We build small machine axes, and our main customer is a large manufacturer that reopens the price every year. We need an AC servo motor of 200 W that drives an axis directly from our existing amplifier. The axes start and stop all day. After a power cut each must know its position, turns included, with no homing run and no battery to replace. Coolant splashes the motor, and fitters swap it on site, so both cables must unplug.

This is a middle-priced product. Accuracy may not suffer, but hand work and single-source parts will be questioned at each price round. We expect an ordinary motor maker with machining, moulding, casting, presswork, winding, grinding, finishing and electronics assembly, and suppliers of extrusions, forgings, sintered parts, magnets, rubber and bearings.

| Need | Target or limit |
|---|---|
| Volume | 60,000 a year |
| Output | 0.637 Nm at 3000 rpm, continuous at 40 °C; 2.2 Nm peak; 6500 rpm top speed |
| Amplifier | 200 V; 2 A continuous, 7 A peak |
| Insulation | class F, 105 K rise |
| Shaft load | 245 N radial at mid-length of the shaft end, 74 N axial either way; bearings 15,000 h at 3000 rpm |
| Position | 20 bits a turn; turns counted without supply |
| Room | 75 mm behind the mounting face; 42 mm from the axis on the plug side, 33 mm on the others; cable plugs not counted |
| Mass | 0.9 kg |
| Protection | IP67 with plugs on, shaft opening excepted |
| Storage | down to -20 °C |
| Mounting | 60 mm square flange, pilot 50 h7 x 3, four M5 on a 70 mm circle |
| Shaft end | 14 h6 x 25, tip 30 mm from the face, key 5 x 5 x 20, M5 thread |
| Power plug | three phases and earth, earth first; four M2 on 26 x 15.4 mm |
| Encoder plug | four poles at 2 mm; two M1.6, 12.5 x 4.6 mm apart on a diagonal |

The designer's answer:

**How much motor fits between four bolts**

The rated point is 0.637 Nm x 314 rad/s = 200 W. The flange decides how much motor I can put behind it. The M5 bolts sit 35 mm from the axis and their heads are 8.5 mm across, so where the heads sit the housing's corners must stay inside a radius of 30.75 mm. I give the housing a channel at each corner, whose root comes in to 29.5 mm at the front. A stator 54 mm across then leaves 2.5 mm of wall there.

I compare two frames. An extruded one gives the channels cheaply, but the socket's pocket, the wire channel and the hump over it would all be milled from a bigger profile. A die-cast one in A380 has them from the die, and only fits, faces, threads and a gasket's rebate are cut. At 60,000 a year the casting wins. Flange, rear bracket and encoder cover are castings too.

For the magnetics I choose 12 teeth and 10 poles. Eight poles on the same teeth have a winding factor of 0.866 against 0.933, which costs 7% of the torque, and more flux per pole needs a deeper yoke. A one-piece stator would be simpler to stamp, but a winding needle needs a lane over 1 mm wide between coils. I want that space for copper, so each tooth is a separate stack, wound from outside and then closed into a ring. Neighbouring coils end up 0.3 mm apart.

Each tooth has 58 sheets of 0.35 mm, 20.3 mm long, and 78 turns of 0.375 mm wire. A coil is 0.79 ohm, and four in series make a phase of 3.15 ohm. At 1.65 A the cold copper loss is 3 x 1.65² x 3.15 = 25.7 W, about 35 W hot. I assume 7 W for iron and bearings, 0.9 K/W from housing to air and 1.0 K/W from winding to housing. That gives 42 x 0.9 + 35 x 1.0 = 73 K of rise, and a housing near 78 °C.

I estimate a flux linkage of 39.6 mVs a phase with warm magnets. The air-gap torque is then 1.5 x 5 x 0.0396 x 1.65 x 1.414 = 0.69 Nm, which leaves 0.05 Nm for drag and end leakage. At 6500 rpm the winding raises 0.0396 x 3403 x 1.22 = 165 V between lines, and about 175 V cold, which leaves 25 V of the 200 V supply for losses under load, still to be worked out.

The rotor carries twenty loaf-shaped neodymium magnets in two rows on a stamped core. Cogging repeats every 360/60 = 6 degrees, so I offset the rows by half of that, 3 degrees. At top speed a magnet pulls outward with 0.00146 x 0.0157 x 681² = 10.6 N, which the bond holds easily. A 0.2 mm glass band keeps chips out of the 0.4 mm air gap.

**Holding the stator hot and cold**

The stator is cast in epoxy and the frame is shrunk over it with 0.03 mm of interference. Aluminium outgrows steel by about 10 x 10⁻⁶ x 54 x 58 = 0.031 mm when the housing is at 78 °C, so the squeeze is gone just when the motor works hardest. More interference would cure that but overload the frame in the cold. I keep the fit light and wet it with retaining compound: 2.2 Nm is only 0.02 MPa of shear on the bore. A nose of the resin also keys the stator in the frame's wire channel.

**Bearings and the way in**

The shaft end is 14 mm and a coupling needs a shoulder. A 15 mm bearing would leave 0.5 mm, nearly all taken by the root radius. A 6003 passes over a 16.8 mm collar, and its 35 mm outside still goes through the 35.8 mm stator bore. The rotor can therefore enter from behind as one unit. A 6000 sits at the rear, 37 mm away.

With 245 N at mid-shaft the front bearing sees 245 x 60.5/37 = 401 N, and (6370/401)³ million turns at 3000 rpm is 22,000 h. The rear one locates the rotor and takes 74 N of thrust plus 45 N of preload from a wave washer; I estimate about 25,000 h. A screwed steel retainer holds its outer ring when the shaft is pulled. Flange and bracket sit in the frame on H6/h6 registers, with bearing seats true to them within 0.02 mm.

**Position without a battery**

A magnetic sensor on the shaft's end would be short, but I don't trust it for 20 bits beside a motor. I use a reflective glass disc, 25 mm across, with 256 lines and an absolute track; 20 bits then needs 4096 steps interpolated from each line. The disc has 0.15 mm of radial play on its hub. It is centred under a camera by its tracks and then bonded, because 0.15 mm off centre at 10.7 mm radius would be an error of 0.8 degrees.

For the turns, a gear train works without supply but adds length and wear. A ring magnet on the hub instead flips a pulse wire on the board, and each pulse powers its own count into memory. A drawn steel shield keeps stray fields away. With the housing at 78 °C, the chips must be 125 °C grades.

**Getting the phases out**

Loose leads from winding to socket would mean hand work in a closed corner. Instead each coil ends on two pins, and a ring-shaped circuit board solders all 24 into a star. The power socket is moulded over stamped brass contacts whose tails run rearward into a tab of that board, where they are soldered in an open well and potted. The earth blade stands 1 mm higher than the phases, so it makes first, and its lug is screwed to bare frame.

The socket's foot has to sink into the frame above the stator. The pocket's floor closes the frame's hoop in front of the wire channel, and it is the weakest place in the housing. With a floor of 0.9 mm over the bore, I estimate that one edge would just reach the casting's 160 MPa yield at -20 °C. I make the floor 1.3 mm thick, and the socket sits 0.4 mm higher for it. The thin part is a short piece of the hoop, so stiffening it raises the pull by less than a tenth, and at the drawn fit the edge sees at most 160 x 0.9/1.3 x 1.1 = 122 MPa.

The encoder's four wires run 100 mm from a latching plug on its board, round the shield to their own socket on the cover. That slack lets the cover be held clear while it is plugged in.

**Sealing and building it**

O-rings seal the flange and cover spigots. The frame's rear joint isn't round, because the wire channel leaves there, so it gets a moulded gasket. A flat gasket and a beaded sleeve seal the encoder socket, and the power socket is bedded in sealant.

The order is: power socket into the frame, tilted so that its tails slide under the hump; hot frame over the stator; solder and pot; flange; rotor with its bracket from behind; hub, disc, board and shield; harness and cover. No lead crosses the bracket's joint. Rear body screws use the mirrored places of the cover screws, so their heads don't meet. For service the cover comes off with four screws, but a disturbed disc needs centring and a new zero.

**Against the brief**

- Rated 0.637 Nm at 1.65 A and peak 2.2 Nm, estimated at 6.1 A: within the amplifier's 2 A and 7 A on paper, to be tested. 6500 rpm: to be tested. Encoder protocol: open until the buyer says which one the amplifier reads.
- Class F: 73 K estimated against 105 K; a heat run must confirm it, also on the start-stop cycle that the buyer must give.
- Bearings: fatigue life met by calculation, 22,000 h at the worse one against 15,000 h; the grease's life at 78 °C must be worked out.
- 20 bits, and turns counted without supply: to be tested. The encoder chips aren't in the model yet: the detector must fit the 2.5 mm between disc and board, and all footprints must be checked against their data sheets before boards are ordered. Accuracy isn't shown: the 0.005 mm left by centring is up to 0.027 degrees, and what the stored correction leaves must be measured.
- Room: met, with 65.5 mm of 75 behind the face, 36.8 mm of 42 on the plug side and just over 30 mm of 33 elsewhere, nameplate included.
- Mass: met. The parts add up to 0.53 kg fixed and 0.24 kg turning; I state 0.80 kg against 0.9.
- IP67: to be tested. The shaft opening has only the bearing's own seals.
- Storage at -20 °C: not shown. I estimate 122 MPa at the edge of the pocket's floor against the casting's 160 MPa yield, but the stator's diameter has no tolerance yet, and 0.016 mm more would reach yield. It must be set, and cold cycling has to show whether the floor cracks.
- Flange, shaft end and both plug faces: met as given. At one corner the encoder socket hangs over the mounting bolt, which has to go in from the side and needs a ball-end key.
- Volume: to be tested on the line; the repeated parts come from dies and moulds. Price: not costed; parts and remaining hand work must be, before release. The encoder's detector and counter chips are single-source parts, which the price talks will question; second sources must be sought for them and for the pulse sensor.

design.py (build123d, millimetres) builds the pieces and their assembly, and ends with product, the parts list, where each made piece names the folder of its shop programs. Its other words: bodies: what moves as one, the first standing still; joins: how the copies of a body hold; joints: a tree, each at 0 in the pose drawn; cables: drawn only; order: each copy with the way it comes from, and how far; show: about six seconds of the product at work; stands: false if it is held, hung or bolted down; mounted: what a wall, door or bench holds; part_of: the larger machine; in_place: wound, tied or threaded where it sits; carries: the load of its use; yearly: how many are made in a year; spec: the ratings, loads, sizes and flows of such a product; turn: leaves its place by turning; drives: what moves each axis; tools: tool points with their payload; tolerances: datums, sizes and fits that matter, by piece. Part 1 of 3:

FILE: design.py
"""AC servo motor, 200 W, 200 V, 60 mm flange, with a batteryless absolute encoder.

Housing pieces and the shaft share one datum: the origin lies on the axis in the mounting face,
Z runs toward the shaft's tip and Y toward the sockets.
"""
import math

from build123d import *


# ---- Die castings
STOCK = 0.4  # machining stock on cast faces
LEAD_IN = 0.4  # chamfer on spigots and bores
TAP_DRILL = {1.6: 1.25, 2: 1.6, 2.5: 2.05, 3: 2.5, 5: 4.2}
PITCH = {1.6: 0.35, 2: 0.4, 2.5: 0.45, 3: 0.5, 5: 0.8}
CLEARANCE = {1.6: 1.8, 2: 2.2, 2.5: 2.9, 3: 3.4}
DRILL_POINT = 140

# ---- Body
SIDE = 60
AXIS_HEIGHT = SIDE / 2
FRAME_FRONT, FRAME_REAR, BRACKET_REAR, BASE_REAR, BODY_REAR = -6.5, -41, -46.5, -52.7, -65.5
CHANNEL_FRONT, CHANNEL_REAR = 19.4, 20.3  # from the axis to the walls of the corner channels
CHANNEL_R, EDGE_R = 5, 1.3
SCREW_OUT, SCREW_ALONG = 26.5, 16.3  # body screws, in two opposite pinwheels
SCREW_ROOM = 6.6
FRONT_SCREW_Z, REAR_SCREW_Z = -3.9, -44.1
BODY_SCREW_L, BODY_THREAD, BODY_DRILL = 8, 6.5, 8.5
FRONT_SCREWS = [(SCREW_OUT, -SCREW_ALONG), (SCREW_ALONG, SCREW_OUT), (-SCREW_OUT, SCREW_ALONG), (-SCREW_ALONG, -SCREW_OUT)]
REAR_SCREWS = [(x, -y) for x, y in FRONT_SCREWS]

# ---- Front flange: 60 mm servo flange, pilot 50 h7, four M5 bolts on a 70 mm circle
FLANGE_T, FLANGE_CORNER_R, FLANGE_EDGE_R, FLANGE_DRAFT = 6, 4.7, 1, 1
PILOT_D, PILOT_H, PILOT_ROOT_R, EDGE_BREAK = 49.99, 3, 0.4, 0.3
BOLT_CIRCLE, BOLT_HOLE_D = 70, 5.5
POCKET_IN_R, POCKET_OUT_R, POCKET_ARC, POCKET_CORNER_R, POCKET_DRAFT = 20.5, 23.5, 70, 0.7, 3.5
POCKET_FLOOR, POCKET_FLOOR_R = -2, 0.3
SHAFT_HOLE_D = 22
FRONT_SEAT_Z, FRONT_BOSS_Z, FRONT_BOSS_R = 1, -9.5, 20.2
FLANGE_WEB_Z, FRONT_SPIGOT_IN_R, FRONT_SPIGOT_Z = -4, 25, -9.5
SPIGOT_PLAY, COVER_PLAY = 0.01, 0.04  # on the diameter: flange and bracket, which centre the rotor (H6/h6), and the cover
CORD, GROOVE_W, GROOVE_DEPTH, GROOVE_LAND = 1, 1.3, 0.8, 0.7  # radial O-rings

# ---- Frame
FRAME_DRAFT = 0.5
STATOR_D, STATOR_FRONT, SHRINK_FIT = 54, -10, 0.03  # a light shrink fit, wetted with retaining compound, which holds when the frame is hot
REAR_REGISTER_D, STATOR_STOP = 56, -35.2  # the stator's collar stops on the step between the two bores
CORE_JOINT_Z = -21  # where the die's two bore cores meet
POWER_Z, PAD_W, PAD_L, PAD_R, PAD_TOP, PAD_BLEND = -28.5, 30.6, 19.6, 1.5, 31.4, 0.8
PLUG_HOLES_W, PLUG_HOLES_L, PLUG_THREAD, PLUG_DRILL = 26, 15.4, 3, 4.2  # four M2 for the power plug
WINDOW_W, WINDOW_R, WINDOW_FRONT, WINDOW_REAR, WINDOW_FLOOR = 19.4, 2.5, -22.5, -36.3, 28.3  # the floor, 1.3 thick over the bore, keeps the frame's hoop whole
HUMP_TOP, HUMP_TOP_W, HUMP_FOOT_W, HUMP_FRONT = 32, 16, 21, -38.6
DUCT_W, DUCT_TOP, DUCT_R, DUCT_FRONT = 15.4, 30, 1.6, -33  # channel for the stator's nose and the contacts' tails, which keep 1.5 of air to it
EARTH_X, EARTH_Y, EARTH_SCREW_L, EARTH_THREAD, EARTH_DRILL = -11.8, 0.6, 4, 4.2, 4.9  # M2.5 in the pad, whose face is bare there
REBATE_W, REBATE_DEPTH, REBATE_BLEND, GASKET_W, GASKET_H = 1.2, 0.8, 0.4, 0.8, 1
LABEL_L, LABEL_H, LABEL_R, LABEL_T, LABEL_Z = 23, 28.5, 1.2, 0.1, -23.3

# ---- Rear bracket
BRACKET_DRAFT = 1
REAR_SPIGOT_Z, REAR_SPIGOT_IN_R = -37.2, 26.4
SHELF_Z, REAR_BOSS_R, REAR_SHOULDER_D = -44.5, 17.3, 22.5
ENCODER_SEAT_Z, COVER_REGISTER_D = -49.5, 49

# ---- Encoder cover
BASE_DRAFT, BASE_EDGE_R = 1.5, 0.8
CUP_FOOT_R, CUP_END_R, CUP_EDGE_R, CUP_WALL = 24.4, 23.9, 1.2, 2
MOUTH_Z, CUP_IN_R = -50.2, 22.6
SIGNAL_X, SIGNAL_Z = -13.1, -56.5  # centre of the encoder socket
TOWER_W, TOWER_TOP, TOWER_DRAFT = 12.2, 26.7, 1
TOWER_NOTCH_Z = -48.2
PLATFORM_W, PLATFORM_L, PLATFORM_R, PLATFORM_TOP = 24.8, 15.8, 1.5, 29.7
SHAFTWAY_W, SHAFTWAY_L = 8.6, 8.8  # wire passage in the tower
COVER_SCREW_L = 12
SKIRT_KEY_W, SKIRT_KEY_AT = 2, 11.4  # a rib in the socket's skirt and a notch in the platform let it go on one way only

# ---- Shaft: end 14 h6 x 25, key DIN 6885 A 5 x 5 x 20, tapped M5
SHAFT_D, SHAFT_TIP, SHAFT_END_L, SHAFT_CHAMFER = 13.995, 30, 25, 0.5
COLLAR_D, COLLAR_LEAD, SHOULDER_R = 16.8, 1.4, 0.4
KEY_W, KEY_L, KEY_DEPTH, KEY_FROM_TIP, KEY_CHAMFER, KEY_ANGLE = 5, 20, 3, 2, 0.3, 152
KEYWAY_W = 4.98  # 5 P9
TIP_SINK_D, TIP_THREAD, TIP_DRILL = 8.1, 12, 15
BEARING_FIT = 0.004  # k5 on both journals, for bearings with C3 clearance
THRUST_D, CORE_SEAT_D, CORE_FIT, NECK_D, SHAFT_REAR = 20.5, 16, 0.02, 13, -49.5  # the core's seat is knurled
REAR_THREAD, REAR_DRILL = 6, 8
HUB_PIN_D, HUB_PIN_L, HUB_PIN_IN, HUB_PIN_R, HUB_PIN_PLAY = 1.5, 4, 2.7, 3.3, 0.1  # a spring pin clocks the encoder hub

# ---- Bearings (bore, outside, width) and preload
# With 245 N across the shaft end, 74 N of thrust and 45 N of preload, both last over 20,000 h at 3000 rpm.
FRONT_BEARING, REAR_BEARING = (17, 35, 10), (10, 26, 8)
RING_SHARE, BALL_SHARE, BALL_PLAY, SEAL_SUNK = 0.32, 0.27, 0.04, 0.3
SHIM_T, FLOAT_PLAY = 0.3, 0.02  # the front bearing slides in its seat
WAVE_WASHER_OD, WAVE_WASHER_ID, WAVE_WASHER_T, WAVE_WASHER_HIGH = 34.6, 29, 0.4, 1.7
WAVE_WASHER_PRESS = 0.3  # drawn this far into the bearing; free, it stands 2.7 high
FRONT_BEARING_Z = FRONT_SEAT_Z - SHIM_T - WAVE_WASHER_HIGH - FRONT_BEARING[2]
REAR_BEARING_Z = -47
RETAINER_Z = REAR_BEARING_Z + REAR_BEARING[2]
REAR_BOSS_Z = RETAINER_Z - 0.2  # even the narrowest outer ring stands proud of the boss, so that the retainer clamps it
RETAINER_T, RETAINER_D, RETAINER_SCREW_R, RETAINER_SCREW_L, RETAINER_HEAD_D = 1.9, 35, 15, 6, 3.8
RETAINER_ANGLES, PIP_ANGLES, PIP_D, PIP_H, PIP_PLAY, PIP_DRILL = (0, 120, 240), (60, 180), 2, 0.9, 0.1, 1.5

# ---- Stator: 12 teeth, each wound with one coil
TEETH, SHEETS, SHEET_T = 12, 58, 0.35
STACK = SHEETS * SHEET_T
STACK_FRONT = -14.5
STACK_REAR = STACK_FRONT - STACK
STACK_MID = STACK_FRONT - STACK / 2
BORE_D, TOOTH_W, TIP_W, TIP_BACK, YOKE_IN, ROOT_R = 35.8, 4.5, 7.6, 18.8, 24, 0.2
TONGUE_AT, TONGUE_R, TONGUE_PLAY, GRIP_W, GRIP_DEPTH = 25.9, 0.5, 0.03, 2, 0.6
STACK_HOLE_AT, STACK_HOLE_D, CAP_PEG_PLAY, CAP_PEG_L = 24.7, 1.2, 0.1, 1.2
LINER, LINER_BEND_R, LINER_OVER, LINER_LEGS = 0.19, 0.2, 1.1, (4.9, 6.3)  # the legs end this far from the tooth's middle
BARREL_H, BARREL_R, CHEEK_H, CHEEK_W, CHEEK_OUT_R, CHEEK_GAP, CHEEK_DRAFT = 1.3, 0.3, 4.5, 12.2, 25.7, 0.3, 0.5
LEDGE_H, LEDGE_W, LEAD_SLOT_W = 3.4, 5.6, 1  # the outer cheek is cut down round the terminal pins
COIL_TIP_BUILD, COIL_BUILD, COIL_KNEE = 2.45, 3.1, 21.3  # wound in layers: it follows the slot's wedge from the tip to the knee, and is eight layers deep from there to the yoke
COIL_TURNS, COIL_WIRE_D, WRAP_D, WRAP_H = 78, 0.375, 1.3, 0.9
TERMINAL_W, TERMINAL_L, TERMINAL_IN, TERMINAL_HOLE_D, TERMINAL_AT, TERMINAL_SPAN = 0.45, 4, 1.4, 0.6, 24.8, 3.8  # square pins: only their corners bite
TERMINALS = [(TERMINAL_AT, side * TERMINAL_SPAN / 2) for side in (-1, 1)]
RING_BOARD_Z = STACK_REAR - CHEEK_H
BOARD_T, RING_BOARD_IN_R, RING_BOARD_OUT_R, LEAD_HOLE_D = 1, 19, 25.8, 0.75
TAB_W, TAB_TOP, PHASE_PAD_Y, PHASE_HOLE_D = 10.6, 29.1, 28, 1
RESIN_STEP_Z, RESIN_REAR, RESIN_CAP_R, RESIN_FLAT, RESIN_RECESS, RESIN_COLLAR_R = -36.6, -41.4, 26.1, 26.7, 0.05, 27.9
CROWN_IN_R, CROWN_OUT_R, CROWN_H, CROWN_TAPER = 20.6, 24.6, 0.9, 0.2  # a ring of resin over the coils' front ends, between the flange's boss and its spigot
NOSE_PLAY, NOSE_TAPER, FUNNEL_D, FUNNEL_L, SOLDER_WELL_H = 0.25, 0.2, 2.4, 1.2, 1.9

# ---- Rotor: 10 poles in two rows of magnets
POLES, ROW_OFFSET = 10, 3
MAGNET_SEAT, MAGNET_W, MAGNET_T, MAGNET_EDGE, MAGNET_PLAY = 14.6, 8.8, 2.7, 1.05, 0.1
RIB_R, BAND_T = 15.8, 0.2
INDEX_R, INDEX_D = 11.3, 2  # holes for the pins of the press tool

# ---- Encoder: its own Y points at the harness window
ENCODER_TURN = 155
ENCODER_D, POST_R, POST_D, HOLDER_WALL, HOLDER_H = 35, 15, 4, 1.4, 5.8
POST_ANGLES, PEG_ANGLES, SHIELD_ANGLES = (30, 150, 270), (210, 330), (0, 180)
PEG_D, PEG_PLAY, PEG_HOLE_D, PEG_DOWN, PEG_UP, PEG_DRILL, HOLDER_DRAFT = 2, 0.1, 2.1, 2, 1.2, 3.5, 1
BOARD_SCREW_L, BOARD_THREAD, BOARD_DRILL = 10, 4.6, 6
ENCODER_BOARD_Z = ENCODER_SEAT_Z - HOLDER_H
HUB_NOSE_D, HUB_BORE_L, HUB_SEAT, HUB_FLANGE_D, HUB_FLANGE_T, HUB_PILOT_D, HUB_FIT, HUB_SCREW_L = 13, 2.8, 4.8, 18, 1.5, 14, 0.02, 6
DISC_D, DISC_T, TRACK_R, GLUE_GAP = 25, 1, 10.7, 0.1
DISC_PLAY = 0.3  # room to centre the disc by its tracks before the glue is cured
RING_MAGNET_OD, RING_MAGNET_ID, RING_MAGNET_T = 12, 6, 2
SHIELD_T, SHIELD_IN_R, SHIELD_H, SHIELD_TOP_R, SHIELD_FOOT_R, SHIELD_RIM_R = 0.46, 17.8, 12.6, 1.8, 1, 20
SHIELD_SCREW_R, SHIELD_EAR_R, SHIELD_HOLE_D, SHIELD_SCREW_L = 21.3, 2.4, 10, 4
PULSE_COIL_D, PULSE_COIL_L, PULSE_FOOT, PULSE_L = 4, 9, 2, 13
HEADER_Y, HEADER_W, HEADER_L, HEADER_H, HEADER_PITCH = 13.2, 8.25, 4.05, 4.25, 1.25  # JST GH, 4 poles, side entry
PLUG_W, PLUG_H, PLUG_DEPTH, PLUG_OUT, PLUG_GRIP_W, PLUG_FIT, PLUG_AXIS, PLUG_LATCH_W = 6.25, 2.4, 2.6, 3.1, 6.75, 0.04, 1.7, 3
SHIELD_WINDOW_W, SHIELD_WINDOW_R, SHIELD_WINDOW_SILL, SHIELD_WINDOW_Y = 14, 1, 6.4, 10.5  # open at the side and above, for fingers on the plug
WIRE_D, HARNESS_R, HARNESS_PITCH, HARNESS_ANGLES = 0.6, 20.6, 0.7, (262, 300, 340, 20, 60, 98)  # a service loop between shield and cover
HARNESS_Z = ENCODER_BOARD_Z - BOARD_T - PLUG_AXIS

# ---- Power socket
POWER_TOP, RIM_T, PLUG_HOLE_D = 34.8, 0.3, 2.2
WELL_W, WELL_L, WELL_CORNER, WELL_R, WELL_FLOOR = 20, 13, 1.7, 0.8, 32.9
CAVITY_NEAR, CAVITY_FAR, CAVITY_L, CAVITY_R = -7.3, 8.3, 9, 0.8
CAVITY_FLOOR, POWER_FOOT, SOCKET_PLAY, SOCKET_DRAFT, FOOT_DRAFT = 29.4, 28.4, 0.3, 1, 4
HEEL_W, HEEL_FOOT, EARTH_POCKET_D = 13, 27.1, 4.9
HEEL_HOLLOW_R, HEEL_RIB_W = 27.4, 1.3  # the stator passes under the heel; the rib below the middle tail lies over the tooth's notch
BLADE_W, BLADE_T, BLADE_TIP, BLADE_TIP_R, BLADE_PITCH, BLADE_ROW = 2.2, 0.46, 32.8, 0.4, 4, 2.7
BLADE_FOOT, ROOT_H, CRANK_AT, CRANK_L, TAIL_H, TAIL_PROUD = 29.2, 1, 2.6, 1.3, 0.7, 0.5
EARTH_LEADS, EARTH_BLADE_AT, EARTH_NECK = 1, (-5.4, -2.9), (-9.2, -7.7)  # the earth's blade makes first and breaks last
LUG_W, LUG_END, LUG_HOLE_D = 5, -14.4, 2.7
EARTH_BEND = EARTH_BLADE_AT[1] + 1.5 * BLADE_T  # where the lug's bend begins
PHASES = [k * BLADE_PITCH for k in (-1, 0, 1)]  # U, V, W
CONTACTS = [Location(Plane((x - BLADE_T / 2, BLADE_ROW, BLADE_FOOT), x_dir=(0, 1, 0), z_dir=(1, 0, 0))) for x in PHASES]
EARTH_CONTACT = Pos(0, 0, PAD_TOP)

# ---- Encoder socket
PLATE_W, PLATE_L, PLATE_R, PLATE_TOP, SKIRT_FOOT, SKIRT_T = 27, 18, 2.5, 31.5, 27.2, 0.85
PLATE_SCREWS_W, PLATE_SCREWS_L, PLATE_HEAD_D, PLATE_SCREW_L = 19.4, 12.2, 3, 4
PLATE_THREAD, PLATE_DRILL = 3.6, 4.3
SIGNAL_TOP, COLLAR_W, COLLAR_L, COLLAR_R, COLLAR_TOP = 36.8, 16.8, 8.9, 2.1, 33.7  # the collar isn't undercut below the shroud
SHROUD_W, SHROUD_L, LOBE_D, LOBES_W, LOBES_L, LOBE_HOLE_D = 14.4, 7, 4.1, 12.5, 4.6, 1.8
SILL_W, SILL_L, SILL_TOP = 10, 8, 34.4
MOUTH_W, MOUTH_L, MOUTH_FLOOR = 8.4, 4, 31.9
SHROUD_NOTCH_X, SHROUD_NOTCH_W, SHROUD_NOTCH_H = 2.2, 3, 0.8
MOUTH_KEY_W, MOUTH_KEY_H = 1, 0.8  # an off-centre rib polarises the plug
INSERT_D, INSERT_L, INSERT_TOP = 2.5, 3, 35.6  # two M1.6 inserts take the plug's screws
INSERTS = [Pos(x, y, INSERT_TOP) for x, y in ((-LOBES_W / 2, -LOBES_L / 2), (LOBES_W / 2, LOBES_L / 2))]
SLEEVE_T, BEAD, BEAD_AT, SLEEVE_STRETCH = 0.5, 0.3, 1.5, 0.15
PIN_D, PIN_PITCH, PIN_COLLAR_D, PIN_COLLAR_H, PIN_SEAT, PIN_UP, PIN_TAIL = 0.8, 2, 1.2, 0.5, 31.4, 4, 2.6
FLAT_GASKET_W, FLAT_GASKET_L, FLAT_GASKET_T, FLAT_GASKET_SEAT = 14.8, 14.9, 1, 0.76
PINS = [Pos((k - 1.5) * PIN_PITCH, 0, PIN_SEAT) for k in range(4)]

# ---- Small standard parts
SPRING_WASHER_OD, SPRING_WASHER_S, SPRING_WASHER_B = 6.2, 0.8, 1.3

ON_FLOOR = (Align.CENTER, Align.CENTER, Align.MIN)


def tan(degrees):
    return math.tan(math.radians(degrees))


def polar(radius, degrees):
    return radius * math.cos(math.radians(degrees)), radius * math.sin(math.radians(degrees))


def grid(w, l, x=0, y=0):
    return [(x + i * w / 2, y + j * l / 2) for i, j in ((-1, -1), (1, -1), (1, 1), (-1, 1))]


def on_encoder(radius, angles):
    return [polar(radius, a + ENCODER_TURN) for a in angles]


def level(z):
    return Plane.XY.offset(z)


def roof(y, x=0, z=0):
    """A plane that faces the sockets' way; its own y points to the rear."""
    return Plane((x, y, z), x_dir=(1, 0, 0), z_dir=(0, 1, 0))


def half_section(points, rounds=()):
    """A face to revolve about Z, from (radius, z) corners; rounds: (corner's number, radius)."""
    with BuildSketch(Plane.XZ) as section:
        with BuildLine():
            Polyline(*points, close=True)
        make_face()
        for k, radius in rounds:
            fillet(section.vertices().sort_by_distance((*points[k], 0))[0], radius)
    return section.sketch


def rounded(plane, w, l, r):
    with BuildSketch(plane) as outline:
        RectangleRounded(w, l, r)
    return outline.sketch


def lobed(plane, radius, w, reach, corner, blend, both=False):
    """A disc with a tongue of width w that reaches out along +Y (both: and along -Y), blended into it."""
    x = w / 2 + blend
    y = math.sqrt((radius + blend) ** 2 - x ** 2)
    touch = (x * radius / (radius + blend), y * radius / (radius + blend))
    with BuildSketch(plane) as outline:
        with BuildLine():
            for up in (1, -1) if both else (1,):
                for side in (1, -1):
                    RadiusArc((side * touch[0], up * touch[1]), (side * w / 2, up * y), side * up * blend)
                    Line((side * w / 2, up * y), (side * w / 2, up * (reach - corner)))
                    RadiusArc((side * w / 2, up * (reach - corner)), (side * (w / 2 - corner), up * reach), -side * up * corner)
                if corner < w / 2:
                    Line((corner - w / 2, up * reach), (w / 2 - corner, up * reach))
            for side in (1, -1):
                ThreePointArc((side * touch[0], touch[1]), (side * radius, 0), (side * touch[0], -touch[1]) if both else (0, -radius))
        make_face()
    return outline.sketch


def body_outline(z, half, channel, tower=False):
    """The body's section: a square with a channel at each corner for the mounting bolts. tower: that channel is left open for the cover's tower."""
    with BuildSketch(level(z)) as outline:
        Rectangle(2 * half, 2 * channel)
        Rectangle(2 * channel, 2 * half)
        if tower:
            with Locations((SIGNAL_X - TOWER_W / 2 + 1, channel)):
                Rectangle(SIDE, SIDE, align=(Align.MAX, Align.MIN), mode=Mode.SUBTRACT)
        roots = [v for v in outline.vertices() if abs(abs(v.X) - channel) + abs(abs(v.Y) - channel) < 1e-6]
        fillet(roots, CHANNEL_R)
        fillet([v for v in outline.vertices() if max(abs(v.X), abs(v.Y)) > half - 1e-6], EDGE_R)
    return outline.sketch


def hump_outline(z, less=0):
    """The hump over the channel; its flanks run on into the wall below."""
    flare, below = (HUMP_FOOT_W - HUMP_TOP_W) / 2 / (HUMP_TOP - SIDE / 2), 0.8
    foot, top = HUMP_FOOT_W / 2 + flare * below - less, HUMP_TOP_W / 2 - less
    with BuildSketch(level(z)) as outline:
        Polygon((-foot, SIDE / 2 - below - less), (foot, SIDE / 2 - below - less), (top, HUMP_TOP - less), (-top, HUMP_TOP - less), align=None)
        fillet(outline.vertices().group_by(Axis.Y)[-1], EDGE_R)
    return outline.sketch


def duct_outline(z, less=0, foot=20):
    with BuildSketch(level(z)) as outline:
        with Locations((0, (DUCT_TOP - less + foot) / 2)):
            RectangleRounded(DUCT_W - 2 * less, DUCT_TOP - less - foot, DUCT_R - less)
    return outline.sketch


def seal_line(z, out):
    """The rear register with the channel, grown by out."""
    return lobed(level(z), REAR_REGISTER_D / 2 + out, DUCT_W + 2 * out, DUCT_TOP + out, DUCT_R + out, REBATE_BLEND + REBATE_W - out)


def screw_step(z, k, more=0):
    """The corner that is left out round the head of rear screw k."""
    with BuildSketch(level(z).rotated((0, 0, 90 * k))) as outline:
        with Locations((SCREW_OUT - SCREW_ROOM / 2 - more, SCREW_ALONG - SCREW_ROOM / 2 - more)):
            RectangleRounded(2 * SCREW_ROOM, 2 * SCREW_ROOM, SCREW_ROOM / 2 - 1, align=(Align.MIN, Align.MIN))
    return outline.sketch


def tapped(size, thread, depth):
    """A blind tapped hole from z = 0 downward."""
    r = TAP_DRILL[size] / 2
    with BuildPart() as hole:
        revolve(half_section([(0, 0), (size / 2, 0), (size / 2, -thread), (r, -thread), (r, -depth), (0, -depth - r / tan(DRILL_POINT / 2))]), Axis.Z)
    return hole.part


def drilled(d, depth):
    """A blind hole from z = 0 downward."""
    with BuildPart() as hole:
        revolve(half_section([(0, 0), (d / 2, 0), (d / 2, -depth), (0, -depth - d / 2 / tan(DRILL_POINT / 2))]), Axis.Z)
    return hole.part


def spigot(root, tip, register, play=SPIGOT_PLAY):
    """Corners of a spigot with an O-ring groove and a lead-in, from its root toward the rear."""
    r, groove = (register - play) / 2, register / 2 - GROOVE_DEPTH
    return [(r, root), (r, root - GROOVE_LAND), (groove, root - GROOVE_LAND), (groove, root - GROOVE_LAND - GROOVE_W),
            (r, root - GROOVE_LAND - GROOVE_W), (r, tip + LEAD_IN), (r - LEAD_IN, tip)]


# ---------------------------------------------------------------- housing

def flange_casting():
    face, land, end = STOCK, FRAME_FRONT - STOCK, FRONT_SPIGOT_Z - STOCK
    seat_r, hole_r = FRONT_BEARING[1] / 2 - STOCK, SHAFT_HOLE_D / 2 - STOCK
    with BuildPart() as flange:
        extrude(rounded(level(-FLANGE_T), SIDE, SIDE, FLANGE_CORNER_R), amount=FLANGE_T + face, taper=FLANGE_DRAFT)
        fillet(flange.faces().sort_by(Axis.Z)[-1].edges(), FLANGE_EDGE_R)
        extrude(body_outline(land, SIDE / 2, CHANNEL_FRONT), amount=-FLANGE_T - land)
        # pilot and spigot
        pilot_r, spigot_r = PILOT_D / 2 + STOCK, STATOR_D / 2 + STOCK
        revolve(half_section([(0, PILOT_H + STOCK), (pilot_r - 0.1, PILOT_H + STOCK), (pilot_r + 0.1, face), (spigot_r + 0.1, land), (spigot_r - 0.1, end), (0, end)]), Axis.Z)
        # bearing bore, and the coring between boss and spigot
        revolve(half_section([(0, PILOT_H + STOCK), (hole_r, PILOT_H + STOCK), (hole_r - 0.15, FRONT_SEAT_Z - STOCK), (seat_r - 0.4, FRONT_SEAT_Z - STOCK),
                              (seat_r + 0.15, end), (0, end)], [(3, 0.8)]), Axis.Z, mode=Mode.SUBTRACT)
        revolve(half_section([(FRONT_BOSS_R, end), (FRONT_BOSS_R + 0.4, FLANGE_WEB_Z), (FRONT_SPIGOT_IN_R - 0.4, FLANGE_WEB_Z), (FRONT_SPIGOT_IN_R, end)],
                             [(1, 1), (2, 1)]), Axis.Z, mode=Mode.SUBTRACT)
        # four arc pockets in the pilot
        with BuildSketch(level(PILOT_H + STOCK)) as pocket:
            Circle(POCKET_OUT_R)
            Circle(POCKET_IN_R, mode=Mode.SUBTRACT)
            Polygon((0, 0), polar(SIDE, -POCKET_ARC / 2), polar(SIDE, POCKET_ARC / 2), align=None, mode=Mode.INTERSECT)
            fillet(pocket.vertices(), POCKET_CORNER_R)
        pocket_core = extrude(amount=POCKET_FLOOR - PILOT_H - STOCK, taper=POCKET_DRAFT, mode=Mode.PRIVATE)
        pocket_core = pocket_core.fillet(POCKET_FLOOR_R, pocket_core.faces().sort_by(Axis.Z)[0].edges())
        with PolarLocations(0, 4):
            add(pocket_core, mode=Mode.SUBTRACT)
        # notches for the heads of the front screws
        with BuildSketch(level(face)):
            with Locations((SCREW_OUT + SCREW_ROOM, -SCREW_ALONG)):
                SlotCenterToCenter(2 * SCREW_ROOM, SCREW_ROOM + 0.2)
        notch = extrude(amount=FRONT_SCREW_Z - face, taper=3, mode=Mode.PRIVATE)
        with PolarLocations(0, 4):
            add(notch, mode=Mode.SUBTRACT)
    return flange.part


def make_front_flange():
    seat_r, hole_r, pilot_r, far = (FRONT_BEARING[1] + FLOAT_PLAY) / 2, SHAFT_HOLE_D / 2, PILOT_D / 2, SIDE
    with BuildPart() as flange:
        add(flange_casting())
        # mounting face, pilot and shaft opening
        revolve(half_section([(far, 0), (pilot_r, 0), (pilot_r, PILOT_H - EDGE_BREAK), (pilot_r - EDGE_BREAK, PILOT_H), (hole_r + EDGE_BREAK, PILOT_H),
                              (hole_r, PILOT_H - EDGE_BREAK), (hole_r, 0), (0, 0), (0, PILOT_H + 1), (far, PILOT_H + 1)], [(1, PILOT_ROOT_R)]), Axis.Z, mode=Mode.SUBTRACT)
        # land, spigot and bearing seat (35 G7)
        revolve(half_section([(far, FRAME_FRONT), *spigot(FRAME_FRONT, FRONT_SPIGOT_Z, STATOR_D), (seat_r + LEAD_IN, FRONT_BOSS_Z), (seat_r, FRONT_BOSS_Z + LEAD_IN),
                              (seat_r, FRONT_SEAT_Z), (0, FRONT_SEAT_Z), (0, FRONT_SPIGOT_Z - 1), (far, FRONT_SPIGOT_Z - 1)]), Axis.Z, mode=Mode.SUBTRACT)
        with PolarLocations(BOLT_CIRCLE / 2, 4, 45):
            CounterSinkHole(BOLT_HOLE_D / 2, BOLT_HOLE_D / 2 + EDGE_BREAK, counter_sink_angle=90)
        with Locations(*FRONT_SCREWS):
            Hole(CLEARANCE[3] / 2)
    return flange.part


def window_outline(less=0):
    """The pocket in the pad that takes the socket's foot, in the socket's own plan; it faces down."""
    return rounded(Plane((0, POWER_Z - (WINDOW_FRONT + WINDOW_REAR) / 2, PAD_TOP), x_dir=(1, 0, 0), z_dir=(0, 0, -1)), WINDOW_W - less, WINDOW_FRONT - WINDOW_REAR - less, WINDOW_R)


def frame_cores():
    """The bore, cored from both ends, the channel and the socket's pocket."""
    front, rear, bore_r, register_r, step = FRAME_FRONT + STOCK, FRAME_REAR - STOCK, STATOR_D / 2 - STOCK, REAR_REGISTER_D / 2 - STOCK, STATOR_STOP - STOCK
    with BuildPart() as bore:
        revolve(half_section([(0, front), (bore_r + 0.15, front), (bore_r - 0.2, CORE_JOINT_Z), (bore_r + 0.15, step), (register_r - 0.1, step), (register_r + 0.15, rear), (0, rear)]), Axis.Z)
    with BuildPart() as duct:
        loft([duct_outline(rear), duct_outline(DUCT_FRONT, 0.15)], ruled=True)
    with BuildPart() as window:
        extrude(Location(roof(0, 0, POWER_Z)) * window_outline(), amount=PAD_TOP - WINDOW_FLOOR, taper=2)
        fillet(window.faces().sort_by(Axis.Y)[0].edges(), 0.5)
    return bore.part, duct.part, window.part


def frame_casting():
    length, front, rear = FRAME_FRONT - FRAME_REAR, FRAME_FRONT + STOCK, FRAME_REAR - STOCK
    side = lambda z: SIDE / 2 - (z - FRAME_REAR) * tan(FRAME_DRAFT)
    channel = lambda z: CHANNEL_REAR + (CHANNEL_FRONT - CHANNEL_REAR) * (z - FRAME_REAR) / length
    with BuildPart() as frame:
        loft([body_outline(z, side(z), channel(z)) for z in (rear, front)], ruled=True)
        # pad of the power socket, and the hump behind it
        extrude(rounded(roof(PAD_TOP, 0, POWER_Z), PAD_W, PAD_L, PAD_R), amount=-2, taper=-3)
        fillet(frame.faces().sort_by(Axis.Y).filter_by(lambda face: face.inner_wires())[-1].inner_wires()[0].edges(), PAD_BLEND)
        loft([hump_outline(rear), hump_outline(HUMP_FRONT, 0.05)], ruled=True)
        extrude(rounded(roof(PAD_TOP, 0, HUMP_FRONT), HUMP_TOP_W + 1, 2, 0.5), amount=-2, taper=-3)
        add(frame_cores(), mode=Mode.SUBTRACT)
    return frame.part


def make_frame():
    bore_r, register_r, far, c = STATOR_D / 2, REAR_REGISTER_D / 2, SIDE, EDGE_BREAK
    with BuildPart() as frame:
        add(frame_casting())
        # end faces, stator bore (54 H6), which also takes the flange, and rear register
        revolve(half_section([(0, FRAME_FRONT + 1), (far, FRAME_FRONT + 1), (far, FRAME_FRONT), (bore_r + LEAD_IN, FRAME_FRONT), (bore_r, FRAME_FRONT - LEAD_IN),
                              (bore_r, STATOR_STOP + c), (bore_r + c, STATOR_STOP), (register_r, STATOR_STOP), (register_r, FRAME_REAR + REBATE_DEPTH + c), (register_r + c, FRAME_REAR + REBATE_DEPTH),
                              (register_r + c, FRAME_REAR), (far, FRAME_REAR), (far, FRAME_REAR - 1), (0, FRAME_REAR - 1)]), Axis.Z, mode=Mode.SUBTRACT)
        extrude(seal_line(FRAME_REAR, REBATE_W), amount=REBATE_DEPTH, mode=Mode.SUBTRACT)
        body_hole = tapped(3, BODY_THREAD, BODY_DRILL)
        with Locations(*[Pos(x, y, FRAME_FRONT) for x, y in FRONT_SCREWS], *[Pos(x, y, FRAME_REAR) * Rot(180, 0, 0) for x, y in REAR_SCREWS]):
            add(body_hole, mode=Mode.SUBTRACT)
        plug_hole = tapped(2, PLUG_THREAD, PLUG_DRILL)
        with Locations(roof(PAD_TOP, 0, POWER_Z)), Locations(*grid(PLUG_HOLES_W, PLUG_HOLES_L)):
            add(plug_hole, mode=Mode.SUBTRACT)
        earth_hole = tapped(2.5, EARTH_THREAD, EARTH_DRILL)
        with Locations(roof(PAD_TOP, EARTH_X, POWER_Z - EARTH_Y)):
            add(earth_hole, mode=Mode.SUBTRACT)
    return frame.part


def bracket_casting():
    front, tip, seat = FRAME_REAR + STOCK, REAR_SPIGOT_Z + STOCK, ENCODER_SEAT_Z - STOCK
    less = (front - BRACKET_REAR + STOCK) * tan(BRACKET_DRAFT)
    bore_r, hole_r = REAR_BEARING[1] / 2 - STOCK, REAR_SHOULDER_D / 2 - STOCK
    with BuildPart() as bracket:
        loft([body_outline(front, SIDE / 2, CHANNEL_REAR), body_outline(BRACKET_REAR - STOCK, SIDE / 2 - less, CHANNEL_REAR - less)], ruled=True)
        loft([hump_outline(front), hump_outline(BRACKET_REAR - STOCK, less)], ruled=True)
        for k in range(4):
            extrude(screw_step(REAR_SCREW_Z, k), amount=-3, taper=-3, mode=Mode.SUBTRACT)
        # spigots for frame and cover
        spigot_r, cover_r = REAR_REGISTER_D / 2 + STOCK, COVER_REGISTER_D / 2 + STOCK
        revolve(half_section([(0, tip), (spigot_r - 0.1, tip), (spigot_r, front), (cover_r + 0.1, BRACKET_REAR - STOCK), (cover_r - 0.1, seat), (0, seat)]), Axis.Z)
        # recess for the stator's rear end, with the bearing boss
        boss = REAR_BOSS_Z + STOCK
        revolve(half_section([(0, tip), (REAR_SPIGOT_IN_R + 0.2, tip), (REAR_SPIGOT_IN_R - 0.2, SHELF_Z), (REAR_BOSS_R + 0.3, SHELF_Z), (REAR_BOSS_R, boss), (bore_r + 0.15, boss),
                              (bore_r - 0.3, REAR_BEARING_Z + STOCK), (hole_r - 0.15, REAR_BEARING_Z + STOCK), (hole_r, seat), (0, seat)], [(2, 0.8), (3, 0.8)]), Axis.Z, mode=Mode.SUBTRACT)
        # a gap in the spigot for the stator's nose
        loft([duct_outline(tip, -0.55), duct_outline(SHELF_Z + 1, 0.2)], ruled=True, mode=Mode.SUBTRACT)
    return bracket.part


def make_rear_bracket():
    spigot_r, seat_r, hole_r, far = (REAR_REGISTER_D - SPIGOT_PLAY) / 2, REAR_BEARING[1] / 2, REAR_SHOULDER_D / 2, SIDE
    from_rear = lambda places: [Pos(x, y, ENCODER_SEAT_Z) * Rot(180, 0, 0) for x, y in places]
    on_boss = lambda angles: [Pos(x, y, REAR_BOSS_Z) for x, y in on_encoder(RETAINER_SCREW_R, angles)]
    small_thread = tapped(2, BOARD_THREAD, BOARD_DRILL)
    blind = ((from_rear(on_encoder(POST_R, POST_ANGLES)) + on_boss(RETAINER_ANGLES), small_thread), (from_rear(on_encoder(POST_R, PEG_ANGLES)), drilled(PEG_D, PEG_DRILL)),
             (on_boss(PIP_ANGLES), drilled(PIP_D + PIP_PLAY, PIP_DRILL)))
    with BuildPart() as bracket:
        add(bracket_casting())
        # joint face, spigot and bearing seat (26 H7)
        revolve(half_section([(far, FRAME_REAR), (spigot_r, FRAME_REAR), (spigot_r, REAR_SPIGOT_Z - LEAD_IN), (spigot_r - LEAD_IN, REAR_SPIGOT_Z), (REAR_BOSS_R + 2, REAR_SPIGOT_Z),
                              (REAR_BOSS_R + 2, REAR_BOSS_Z), (seat_r + LEAD_IN, REAR_BOSS_Z), (seat_r, REAR_BOSS_Z - LEAD_IN), (seat_r, REAR_BEARING_Z), (hole_r, REAR_BEARING_Z),
                              (hole_r, ENCODER_SEAT_Z - 1), (0, ENCODER_SEAT_Z - 1), (0, REAR_SPIGOT_Z + 1), (far, REAR_SPIGOT_Z + 1)]), Axis.Z, mode=Mode.SUBTRACT)
        # rear face, cover spigot and encoder seat
        revolve(half_section([(far, BRACKET_REAR), *spigot(BRACKET_REAR, ENCODER_SEAT_Z, COVER_REGISTER_D, COVER_PLAY), (0, ENCODER_SEAT_Z), (0, ENCODER_SEAT_Z - 1), (far, ENCODER_SEAT_Z - 1)]),
                Axis.Z, mode=Mode.SUBTRACT)
        # screws and pegs of the board holder from the rear, those of the retainer from the front
        for places, hole in blind:
            with Locations(*places):
                add(hole, mode=Mode.SUBTRACT)
        for places, d in ((REAR_SCREWS, CLEARANCE[3]), (FRONT_SCREWS, 3), (on_encoder(SHIELD_SCREW_R, SHIELD_ANGLES), 2)):
            with Locations(*from_rear(places)):
                Hole(d / 2)
    return bracket.part


def cover_deck():
    """The plane on which the cover's top is cut down under the encoder socket; it rises toward the rear."""
    return Plane((0, TOWER_TOP, BRACKET_REAR + STOCK), x_dir=(1, 0, 0), z_dir=(0, 1, tan(TOWER_DRAFT)))


def cover_clearing():
    """The room over that deck."""
    with BuildPart() as room:
        with BuildSketch(cover_deck()):
            with Locations((SIGNAL_X + PLATE_W / 2 + 0.3, 0)):
                Rectangle(SIDE, SIDE, align=(Align.MAX, Align.CENTER))
        extrude(amount=SIDE / 2, taper=-3)
    return room.part


def cover_cores():
    """The room inside, the notch for a screw's head under the tower, and the wire passage."""
    front, mouth_r = BRACKET_REAR + STOCK, COVER_REGISTER_D / 2 - STOCK
    with BuildPart() as room:
        revolve(half_section([(0, front), (mouth_r + 0.1, front), (mouth_r - 0.15, MOUTH_Z - 0.7), (CUP_IN_R, BASE_REAR),
                              (CUP_END_R - CUP_WALL + 0.1, BODY_REAR + CUP_WALL), (0, BODY_REAR + CUP_WALL)], [(4, 1)]), Axis.Z)
    with BuildPart() as notch:
        extrude(screw_step(front, 1), amount=TOWER_NOTCH_Z - front, taper=3)
    with BuildPart() as passage:
        extrude(rounded(roof(PLATFORM_TOP, SIGNAL_X, SIGNAL_Z), SHAFTWAY_W, SHAFTWAY_L, 1.5), amount=-18, taper=1.5)
    return room.part, notch.part, passage.part


def cover_casting():
    front = BRACKET_REAR + STOCK
    half, channel, less = SIDE / 2 - 0.1, CHANNEL_REAR - 0.1, (front - BASE_REAR) * tan(BASE_DRAFT)
    with BuildPart() as cover:
        loft([body_outline(front, half, channel, tower=True), body_outline(BASE_REAR, half - less, channel - less, tower=True)], ruled=True)
        fillet(cover.faces().sort_by(Axis.Z)[0].edges(), BASE_EDGE_R)
        # corners left out for the rear body screws; under the socket only as deep as the head
        for k in (0, 2, 3):
            extrude(screw_step(front, k), amount=BASE_REAR - front, taper=-BASE_DRAFT, mode=Mode.SUBTRACT)
        revolve(half_section([(0, BASE_REAR + 1), (CUP_FOOT_R + 1, BASE_REAR + 1), (CUP_FOOT_R + 1, BASE_REAR), (CUP_FOOT_R, BASE_REAR), (CUP_END_R, BODY_REAR), (0, BODY_REAR)],
                             [(3, 0.6), (4, CUP_EDGE_R)]), Axis.Z)
        # tower with the platform of the encoder socket
        extrude(rounded(Plane((SIGNAL_X, TOWER_TOP - 6, front)), TOWER_W, 17, 0.8), amount=BODY_REAR - front, taper=TOWER_DRAFT)
        add(cover_clearing(), mode=Mode.SUBTRACT)
        platform = extrude(rounded(roof(PLATFORM_TOP, SIGNAL_X, SIGNAL_Z), PLATFORM_W - 0.2, PLATFORM_L - 0.2, PLATFORM_R), amount=-4, taper=-2, mode=Mode.PRIVATE)
        notch = extrude(rounded(roof(PLATFORM_TOP, SIGNAL_X - SKIRT_KEY_AT - 1.7, SIGNAL_Z), 4, SKIRT_KEY_W + 0.8, 0.5), amount=-4, taper=2, mode=Mode.PRIVATE)
        add((platform - notch) & cover_clearing())
        add(cover_cores(), mode=Mode.SUBTRACT)
    return cover.part


def make_encoder_cover():
    mouth_r = COVER_REGISTER_D / 2
    with BuildPart() as cover:
        add(cover_casting())
        # joint face and register (49 H8) with a lead-in for the O-ring
        revolve(half_section([(0, BRACKET_REAR + 1), (SIDE, BRACKET_REAR + 1), (SIDE, BRACKET_REAR), (mouth_r + LEAD_IN, BRACKET_REAR), (mouth_r, BRACKET_REAR - LEAD_IN),
                              (mouth_r, MOUTH_Z), (0, MOUTH_Z)]), Axis.Z, mode=Mode.SUBTRACT)
        with Locations(*FRONT_SCREWS):
            Hole(CLEARANCE[3] / 2)
        plate_hole = tapped(1.6, PLATE_THREAD, PLATE_DRILL)
        with Locations(roof(PLATFORM_TOP, SIGNAL_X, SIGNAL_Z)), Locations(*grid(PLATE_SCREWS_W, PLATE_SCREWS_L)):
            add(plate_hole, mode=Mode.SUBTRACT)
    return cover.part


def make_nameplate():
    with BuildPart() as plate:
        extrude(rounded(Plane.XY, LABEL_L, LABEL_H, LABEL_R), amount=LABEL_T)
    return plate.part


# ---------------------------------------------------------------- stator

def tooth_outline():
    """One twelfth of the stator; X points outward."""
    half, far = 180 / TEETH, STATOR_D
    with BuildSketch() as tooth:
        Circle((STATOR_D + SHRINK_FIT) / 2)
        Circle(BORE_D / 2, mode=Mode.SUBTRACT)
        Polygon((0, 0), polar(far, -half), polar(far, half), align=None, mode=Mode.INTERSECT)
        for side in (1, -1):
            slot = [(TIP_BACK, TOOTH_W / 2), (YOKE_IN, TOOTH_W / 2), (YOKE_IN, far), (0, far), (0, TIP_W / 2), (TIP_BACK, TIP_W / 2)]
            Polygon(*[(x, side * y) for x, y in slot][::side], align=None, mode=Mode.SUBTRACT)
        fillet([v for v in tooth.vertices() if abs(abs(v.Y) - TOOTH_W / 2) < 1e-6], ROOT_R)
        # tongue and groove to the neighbours, and the notch by which the winder holds the stack
        with Locations(polar(TONGUE_AT, half)):
            Circle(TONGUE_R)
        with Locations(polar(TONGUE_AT, -half)):
            Circle(TONGUE_R + TONGUE_PLAY, mode=Mode.SUBTRACT)
        with Locations((STATOR_D / 2, 0)):
            RectangleRounded(2 * GRIP_DEPTH, GRIP_W, ROOT_R, mode=Mode.SUBTRACT)
        # the stacking hole, which also locates the insulators
        with Locations((STACK_HOLE_AT, 0)):
            Circle(STACK_HOLE_D / 2, mode=Mode.SUBTRACT)
    return tooth.sketch


def make_tooth_lamination():
    with BuildPart() as sheet:
        extrude(tooth_outline(), amount=SHEET_T)
    return sheet.part


def cheeks(bore_r=BORE_D / 2 + RESIN_RECESS):
    """The plans of the two walls that hold the coil."""
    half = 180 / TEETH
    with BuildSketch() as outline:
        Circle(CHEEK_OUT_R)
        Circle(bore_r, mode=Mode.SUBTRACT)
        apex = CHEEK_GAP / 2 / math.sin(math.radians(half))
        Polygon((apex, 0), (SIDE, (apex - SIDE) * tan(half)), (SIDE, (SIDE - apex) * tan(half)), align=None, mode=Mode.INTERSECT)
        Rectangle(SIDE, CHEEK_W, mode=Mode.INTERSECT)  # the neighbours' tongues slide past
        with Locations((TIP_BACK, 0)):
            Rectangle(YOKE_IN - TIP_BACK, SIDE, align=(Align.MIN, Align.CENTER), mode=Mode.SUBTRACT)
    return outline.faces().sort_by(Axis.X)


def cheek_cuts():
    """The ledge for the terminal pins, and the slot through which the wire runs down to the first turn."""
    with BuildPart() as cuts:
        for z, width in ((LEDGE_H, LEDGE_W), (BARREL_H, LEAD_SLOT_W)):
            extrude(rounded(Plane((TERMINAL_AT, 0, z)), 4, width, 0.2), amount=CHEEK_H, taper=-CHEEK_DRAFT)
    return cuts.part

def make_tooth_insulator():
    """An end cap; the tooth's end face lies at z = 0. Only the rear one carries terminal pins."""
    with BuildPart() as insulator:
        with Locations(((TIP_BACK + YOKE_IN) / 2, 0, 0)):
            Box(YOKE_IN - TIP_BACK + 0.6, TOOTH_W, BARREL_H, align=ON_FLOOR)
        fillet(insulator.edges().filter_by(Axis.X).group_by(Axis.Z)[-1], BARREL_R)
        for cheek in cheeks():
            extrude(cheek, amount=CHEEK_H, dir=(0, 0, 1), taper=CHEEK_DRAFT)
        add(cheek_cuts(), mode=Mode.SUBTRACT)
        with Locations(*[(x, y, LEDGE_H - TERMINAL_IN) for x, y in TERMINALS]):
            Cylinder(TERMINAL_HOLE_D / 2, TERMINAL_IN, align=ON_FLOOR, mode=Mode.SUBTRACT)
        peg = (STACK_HOLE_D - CAP_PEG_PLAY) / 2
        with Locations((STACK_HOLE_AT, 0, -CAP_PEG_L)):
            Cone(peg - 0.1, peg, CAP_PEG_L, align=ON_FLOOR)
    return insulator.part


def make_slot_liner():
    """A channel of film that lines one tooth's half of a slot and laps both end caps; its web lies on z = 0 and it runs along Y."""
    half, length = (YOKE_IN - TIP_BACK) / 2, STACK + 2 * LINER_OVER
    inner, outer = (leg - TOOTH_W / 2 for leg in LINER_LEGS)
    with BuildPart() as liner:
        with BuildSketch(Plane.XZ) as section:
            Polygon((-half, 0), (half, 0), (half, outer), (half - LINER, outer), (half - LINER, LINER), (LINER - half, LINER), (LINER - half, inner), (-half, inner), align=None)
            fillet(section.vertices().group_by(Axis.Y)[1], LINER_BEND_R)
            fillet(section.vertices().group_by(Axis.Y)[0], LINER_BEND_R + LINER)
        extrude(amount=length / 2, both=True)
    return liner.part


def make_terminal_pin():
    with BuildPart() as pin:
        Box(TERMINAL_W, TERMINAL_W, TERMINAL_L, align=ON_FLOOR)
        chamfer(pin.edges().filter_by(Plane.XY), 0.1)
    return pin.part


def coil_envelope():
    barrel, ends, wrap_z = TOOTH_W / 2 + LINER, STACK / 2 + BARREL_H, -STACK / 2 - LEDGE_H
    builds = ((TIP_BACK + LINER, COIL_TIP_BUILD), (COIL_KNEE, COIL_BUILD), (YOKE_IN - LINER, COIL_BUILD))
    with BuildPart() as coil:
        loft([rounded(Plane.YZ.offset(x), 2 * (barrel + build), 2 * (ends + build), LINER + build) for x, build in builds], ruled=True)
        with Locations(*[(x, y, wrap_z - WRAP_H) for x, y in TERMINALS]):
            Cylinder(WRAP_D / 2, WRAP_H, align=ON_FLOOR)
        with Locations(*[(YOKE_IN, y, wrap_z - WRAP_H / 2) for _, y in TERMINALS]):
            Cylinder(COIL_WIRE_D / 2, 1, rotation=(0, 90, 0))
    return coil.part


def make_stator_coil():
    with BuildPart() as coil:
        add(coil_envelope())
        extrude(rounded(Plane.YZ, TOOTH_W + 2 * LINER, STACK + 2 * BARREL_H, LINER), amount=STATOR_D, mode=Mode.SUBTRACT)
        # it lies in the bends of the liners
        with BuildSketch():
            with Locations(((TIP_BACK + YOKE_IN) / 2, 0)):
                Rectangle(YOKE_IN - TIP_BACK, TOOTH_W + 2 * (LINER + LINER_BEND_R))
                with GridLocations(1, TOOTH_W + 2 * LINER + 2, 1, 2):
                    RectangleRounded(YOKE_IN - TIP_BACK - 2 * LINER, 2, LINER_BEND_R, mode=Mode.SUBTRACT)
        extrude(amount=STACK / 2 + LINER_OVER, both=True, mode=Mode.SUBTRACT)
        with Locations(*TERMINALS):
            Box(TERMINAL_W, TERMINAL_W, 2 * STACK, mode=Mode.SUBTRACT)
    return coil.part


def lead_places():
    """Where the terminal pins pass through the connection board: two for each coil, counted anticlockwise."""
    return [polar(math.hypot(x, y), 360 / TEETH * k + math.degrees(math.atan2(y, x))) for k in range(TEETH) for x, y in TERMINALS]


def ring_board_outline():
    with BuildSketch() as outline:
        add(lobed(Plane.XY, RING_BOARD_OUT_R, TAB_W, TAB_TOP, 0.8, 1))
        Circle(RING_BOARD_IN_R, mode=Mode.SUBTRACT)
    return outline.sketch


def make_connection_board():
    with BuildPart() as board:
        extrude(ring_board_outline(), amount=BOARD_T)
        with Locations(*lead_places()):
            Hole(LEAD_HOLE_D / 2)
        with Locations(*[(x, PHASE_PAD_Y) for x in PHASES]):
            Hole(PHASE_HOLE_D / 2)
    return board.part


def solder_well():
    """The shallow well in the stator's nose, open to the rear, in which the contacts' tails are soldered."""
    with BuildPart() as well:
        extrude(rounded(Plane((0, PHASE_PAD_Y, RESIN_REAR)), TAB_W - 0.4, SOLDER_WELL_H, 0.8), amount=RING_BOARD_Z - BOARD_T - RESIN_REAR)
    return well.part


def wound_tooth():
    """The room that one tooth takes in the resin, about the middle of the stack."""
    with BuildPart() as cap:
        for cheek in cheeks(BORE_D / 2):
            extrude(cheek, amount=CHEEK_H, dir=(0, 0, 1))
        for z, width in ((LEDGE_H, LEDGE_W), (BARREL_H, LEAD_SLOT_W)):
            with Locations((TERMINAL_AT, 0, z)):
                Box(4, width, CHEEK_H, align=ON_FLOOR, mode=Mode.SUBTRACT)
    with BuildPart() as tooth:
        add(coil_envelope())
        with Locations(Pos(0, 0, STACK / 2), Pos(0, 0, -STACK / 2) * Rot(180, 0, 0)):
            add(cap.part)
        with Locations(((TIP_BACK + YOKE_IN) / 2, 0, 0)):
            Box(YOKE_IN - TIP_BACK, TOOTH_W + 2 * LINER, STACK + 2 * BARREL_H)
        for x, leg in zip((TIP_BACK + LINER / 2, YOKE_IN - LINER / 2), LINER_LEGS):
            with Locations((x, 0, 0)):
                Box(LINER, 2 * leg, STACK + 2 * LINER_OVER)
        with Locations((TIP_BACK, 0, 0)):
            Box(2, TIP_W, STACK, align=(Align.MAX, Align.CENTER, Align.CENTER))
        with Locations(*[(x, y, TERMINAL_IN - STACK / 2 - LEDGE_H - TERMINAL_L) for x, y in TERMINALS]):
            Box(TERMINAL_W, TERMINAL_W, TERMINAL_L, align=ON_FLOOR)
    return tooth.part


def make_encapsulation():
    """The resin round the coils and the connection board, cast in a mould on a mandrel."""
    bore_r, out_r, c = BORE_D / 2 + RESIN_RECESS, (STATOR_D + SHRINK_FIT) / 2, EDGE_BREAK
    funnel = half_section([(0, WINDOW_REAR), (FUNNEL_D / 2, WINDOW_REAR), (PHASE_HOLE_D / 2, WINDOW_REAR - FUNNEL_L), (PHASE_HOLE_D / 2, RING_BOARD_Z), (0, RING_BOARD_Z)])
    crown = [(CROWN_IN_R, STATOR_FRONT), (CROWN_IN_R + CROWN_TAPER, STATOR_FRONT + CROWN_H), (CROWN_OUT_R - CROWN_TAPER, STATOR_FRONT + CROWN_H), (CROWN_OUT_R, STATOR_FRONT)]
    tooth, well = wound_tooth(), solder_well()
    with BuildPart() as resin:
        revolve(half_section([(bore_r, STATOR_FRONT), *crown, (out_r - c, STATOR_FRONT), (out_r, STATOR_FRONT - c), (out_r, STATOR_STOP), (RESIN_COLLAR_R, STATOR_STOP), (RESIN_COLLAR_R, RESIN_STEP_Z),
                              (RESIN_CAP_R, RESIN_STEP_Z), (RESIN_CAP_R, RESIN_REAR), (bore_r, RESIN_REAR)]), Axis.Z)
        with BuildSketch(level(STACK_REAR)):
            Circle(STATOR_D)
            RegularPolygon(YOKE_IN, TEETH, major_radius=False, rotation=180 / TEETH, mode=Mode.SUBTRACT)
        extrude(amount=STACK, mode=Mode.SUBTRACT)
        # a flat from end to end passes under the socket's heel
        with Locations((0, RESIN_FLAT, STATOR_FRONT)):
            Box(STATOR_D, STATOR_D, STATOR_FRONT - RESIN_REAR, align=(Align.CENTER, Align.MIN, Align.MAX), mode=Mode.SUBTRACT)
        # the nose keys the stator in the frame's channel, and its funnels lead the contacts' tails into the board
        loft([duct_outline(WINDOW_REAR, NOSE_PLAY), duct_outline(RESIN_REAR, NOSE_PLAY + NOSE_TAPER)], ruled=True)
        funnel = revolve(funnel, Axis.Z, mode=Mode.PRIVATE)
        with Locations(*[(x, PHASE_PAD_Y) for x in PHASES]):
            add(funnel, mode=Mode.SUBTRACT)
        add(well, mode=Mode.SUBTRACT)
        with Locations((0, 0, STACK_MID)), PolarLocations(0, TEETH):
            add(tooth, mode=Mode.SUBTRACT)
        extrude(Pos(0, 0, RING_BOARD_Z) * ring_board_outline(), amount=-BOARD_T, mode=Mode.SUBTRACT)
    return resin.part


# ---------------------------------------------------------------- rotor

def shaft_outline():
    """(radius, z) corners from the tip to the rear end."""
    end, collar, shoulder = SHAFT_D / 2, COLLAR_D / 2, SHAFT_TIP - SHAFT_END_L
    front, rear = (FRONT_BEARING[0] + BEARING_FIT) / 2, (REAR_BEARING[0] + BEARING_FIT) / 2
    thrust, seat, neck, c = THRUST_D / 2, (CORE_SEAT_D + CORE_FIT) / 2, NECK_D / 2, EDGE_BREAK
    hub = (REAR_BEARING[0] - HUB_FIT) / 2
    return [(end - SHAFT_CHAMFER, SHAFT_TIP), (end, SHAFT_TIP - SHAFT_CHAMFER), (end, shoulder), (collar - c, shoulder), (collar, shoulder - COLLAR_LEAD), (collar, 0), (front, -0.6),
            (front, FRONT_BEARING_Z), (thrust - c, FRONT_BEARING_Z), (thrust, FRONT_BEARING_Z - c), (thrust, STACK_FRONT + c), (thrust - c, STACK_FRONT), (seat, STACK_FRONT),
            (seat, STACK_REAR - 0.2), (seat - 0.4, STACK_REAR - 1.2), (neck, STACK_REAR - 1.2), (neck, RETAINER_Z + c), (neck - c, RETAINER_Z), (rear, RETAINER_Z),
            (rear, REAR_BEARING_Z + 0.3), (hub, REAR_BEARING_Z), (hub, SHAFT_REAR + LEAD_IN), (hub - LEAD_IN, SHAFT_REAR)]


def make_shaft():
    with BuildPart() as shaft:
        revolve(half_section([(0, SHAFT_TIP), *shaft_outline(), (0, SHAFT_REAR)], [(3, SHOULDER_R)]), Axis.Z)
        with Locations((0, 0, SHAFT_TIP)):
            add(tapped(5, TIP_THREAD, TIP_DRILL), mode=Mode.SUBTRACT)
            Cone(0, TIP_SINK_D / 2, TIP_SINK_D / 2, align=(Align.CENTER, Align.CENTER, Align.MAX), mode=Mode.SUBTRACT)
        with Locations(Pos(0, 0, SHAFT_REAR) * Rot(180, 0, 0)):
            add(tapped(3, REAR_THREAD, REAR_DRILL), mode=Mode.SUBTRACT)
        pin_hole = drilled(HUB_PIN_D, HUB_PIN_IN)
        with Locations(Pos(HUB_PIN_R, 0, SHAFT_REAR) * Rot(180, 0, 0)):
            add(pin_hole, mode=Mode.SUBTRACT)
        with BuildSketch(key_plane()):
            SlotOverall(KEY_L, KEYWAY_W)
        extrude(amount=KEY_W, mode=Mode.SUBTRACT)
    return shaft.part


def key_plane():
    return Plane((SHAFT_D / 2 - KEY_DEPTH, 0, SHAFT_TIP - KEY_FROM_TIP - KEY_L / 2), x_dir=(0, 0, 1), z_dir=(1, 0, 0))


def make_key():
    with BuildPart() as key:
        with BuildSketch():
            SlotOverall(KEY_L, KEY_W)
        extrude(amount=KEY_W)
        chamfer(key.faces().sort_by(Axis.Z)[0].edges() + key.faces().sort_by(Axis.Z)[-1].edges(), KEY_CHAMFER)
    return key.part


def rotor_outline():
    """Ten flats for the magnets, with a rib between each two."""
    with BuildSketch() as core:
        Circle(RIB_R)
        with PolarLocations(MAGNET_SEAT, POLES):
            Rectangle(MAGNET_T, MAGNET_W + MAGNET_PLAY, align=(Align.MIN, Align.CENTER), mode=Mode.SUBTRACT)
        Circle(CORE_SEAT_D / 2, mode=Mode.SUBTRACT)
        # index holes, half the rows' offset off a pole: one stack is turned over, and the holes are set in line
        with PolarLocations(INDEX_R, 2, ROW_OFFSET / 2):
            Circle(INDEX_D / 2, mode=Mode.SUBTRACT)
    return core.sketch


def make_rotor_lamination():
    with BuildPart() as sheet:
        extrude(rotor_outline(), amount=SHEET_T)
    return sheet.part


def make_rotor_magnet():
    """A loaf whose thin edges lessen cogging."""
    with BuildPart() as magnet:
        with BuildSketch():
            with BuildLine():
                Polyline((MAGNET_EDGE, MAGNET_W / 2), (0, MAGNET_W / 2), (0, -MAGNET_W / 2), (MAGNET_EDGE, -MAGNET_W / 2))
                ThreePointArc((MAGNET_EDGE, -MAGNET_W / 2), (MAGNET_T, 0), (MAGNET_EDGE, MAGNET_W / 2))
            make_face()
        extrude(amount=STACK / 2)
    return magnet.part


def ring(inside, outside, height):
    with BuildPart() as part:
        Cylinder(outside / 2, height, align=ON_FLOOR)
        Hole(inside / 2)
    return part.part


def make_magnet_band():
    return ring(2 * (MAGNET_SEAT + MAGNET_T), 2 * (MAGNET_SEAT + MAGNET_T + BAND_T), STACK)


# ---------------------------------------------------------------- bearings

def ball_track(bore, outside, width, play=0):
    with BuildPart() as track:
        with Locations((0, 0, width / 2)):
            Torus((bore + outside) / 4, BALL_SHARE * (outside - bore) / 2 + play)
    return track.part


def make_inner_ring(bore, outside, width):
    with BuildPart() as inner:
        add(ring(bore, bore + RING_SHARE * (outside - bore), width))
        add(ball_track(bore, outside, width, BALL_PLAY), mode=Mode.SUBTRACT)
    return inner.part
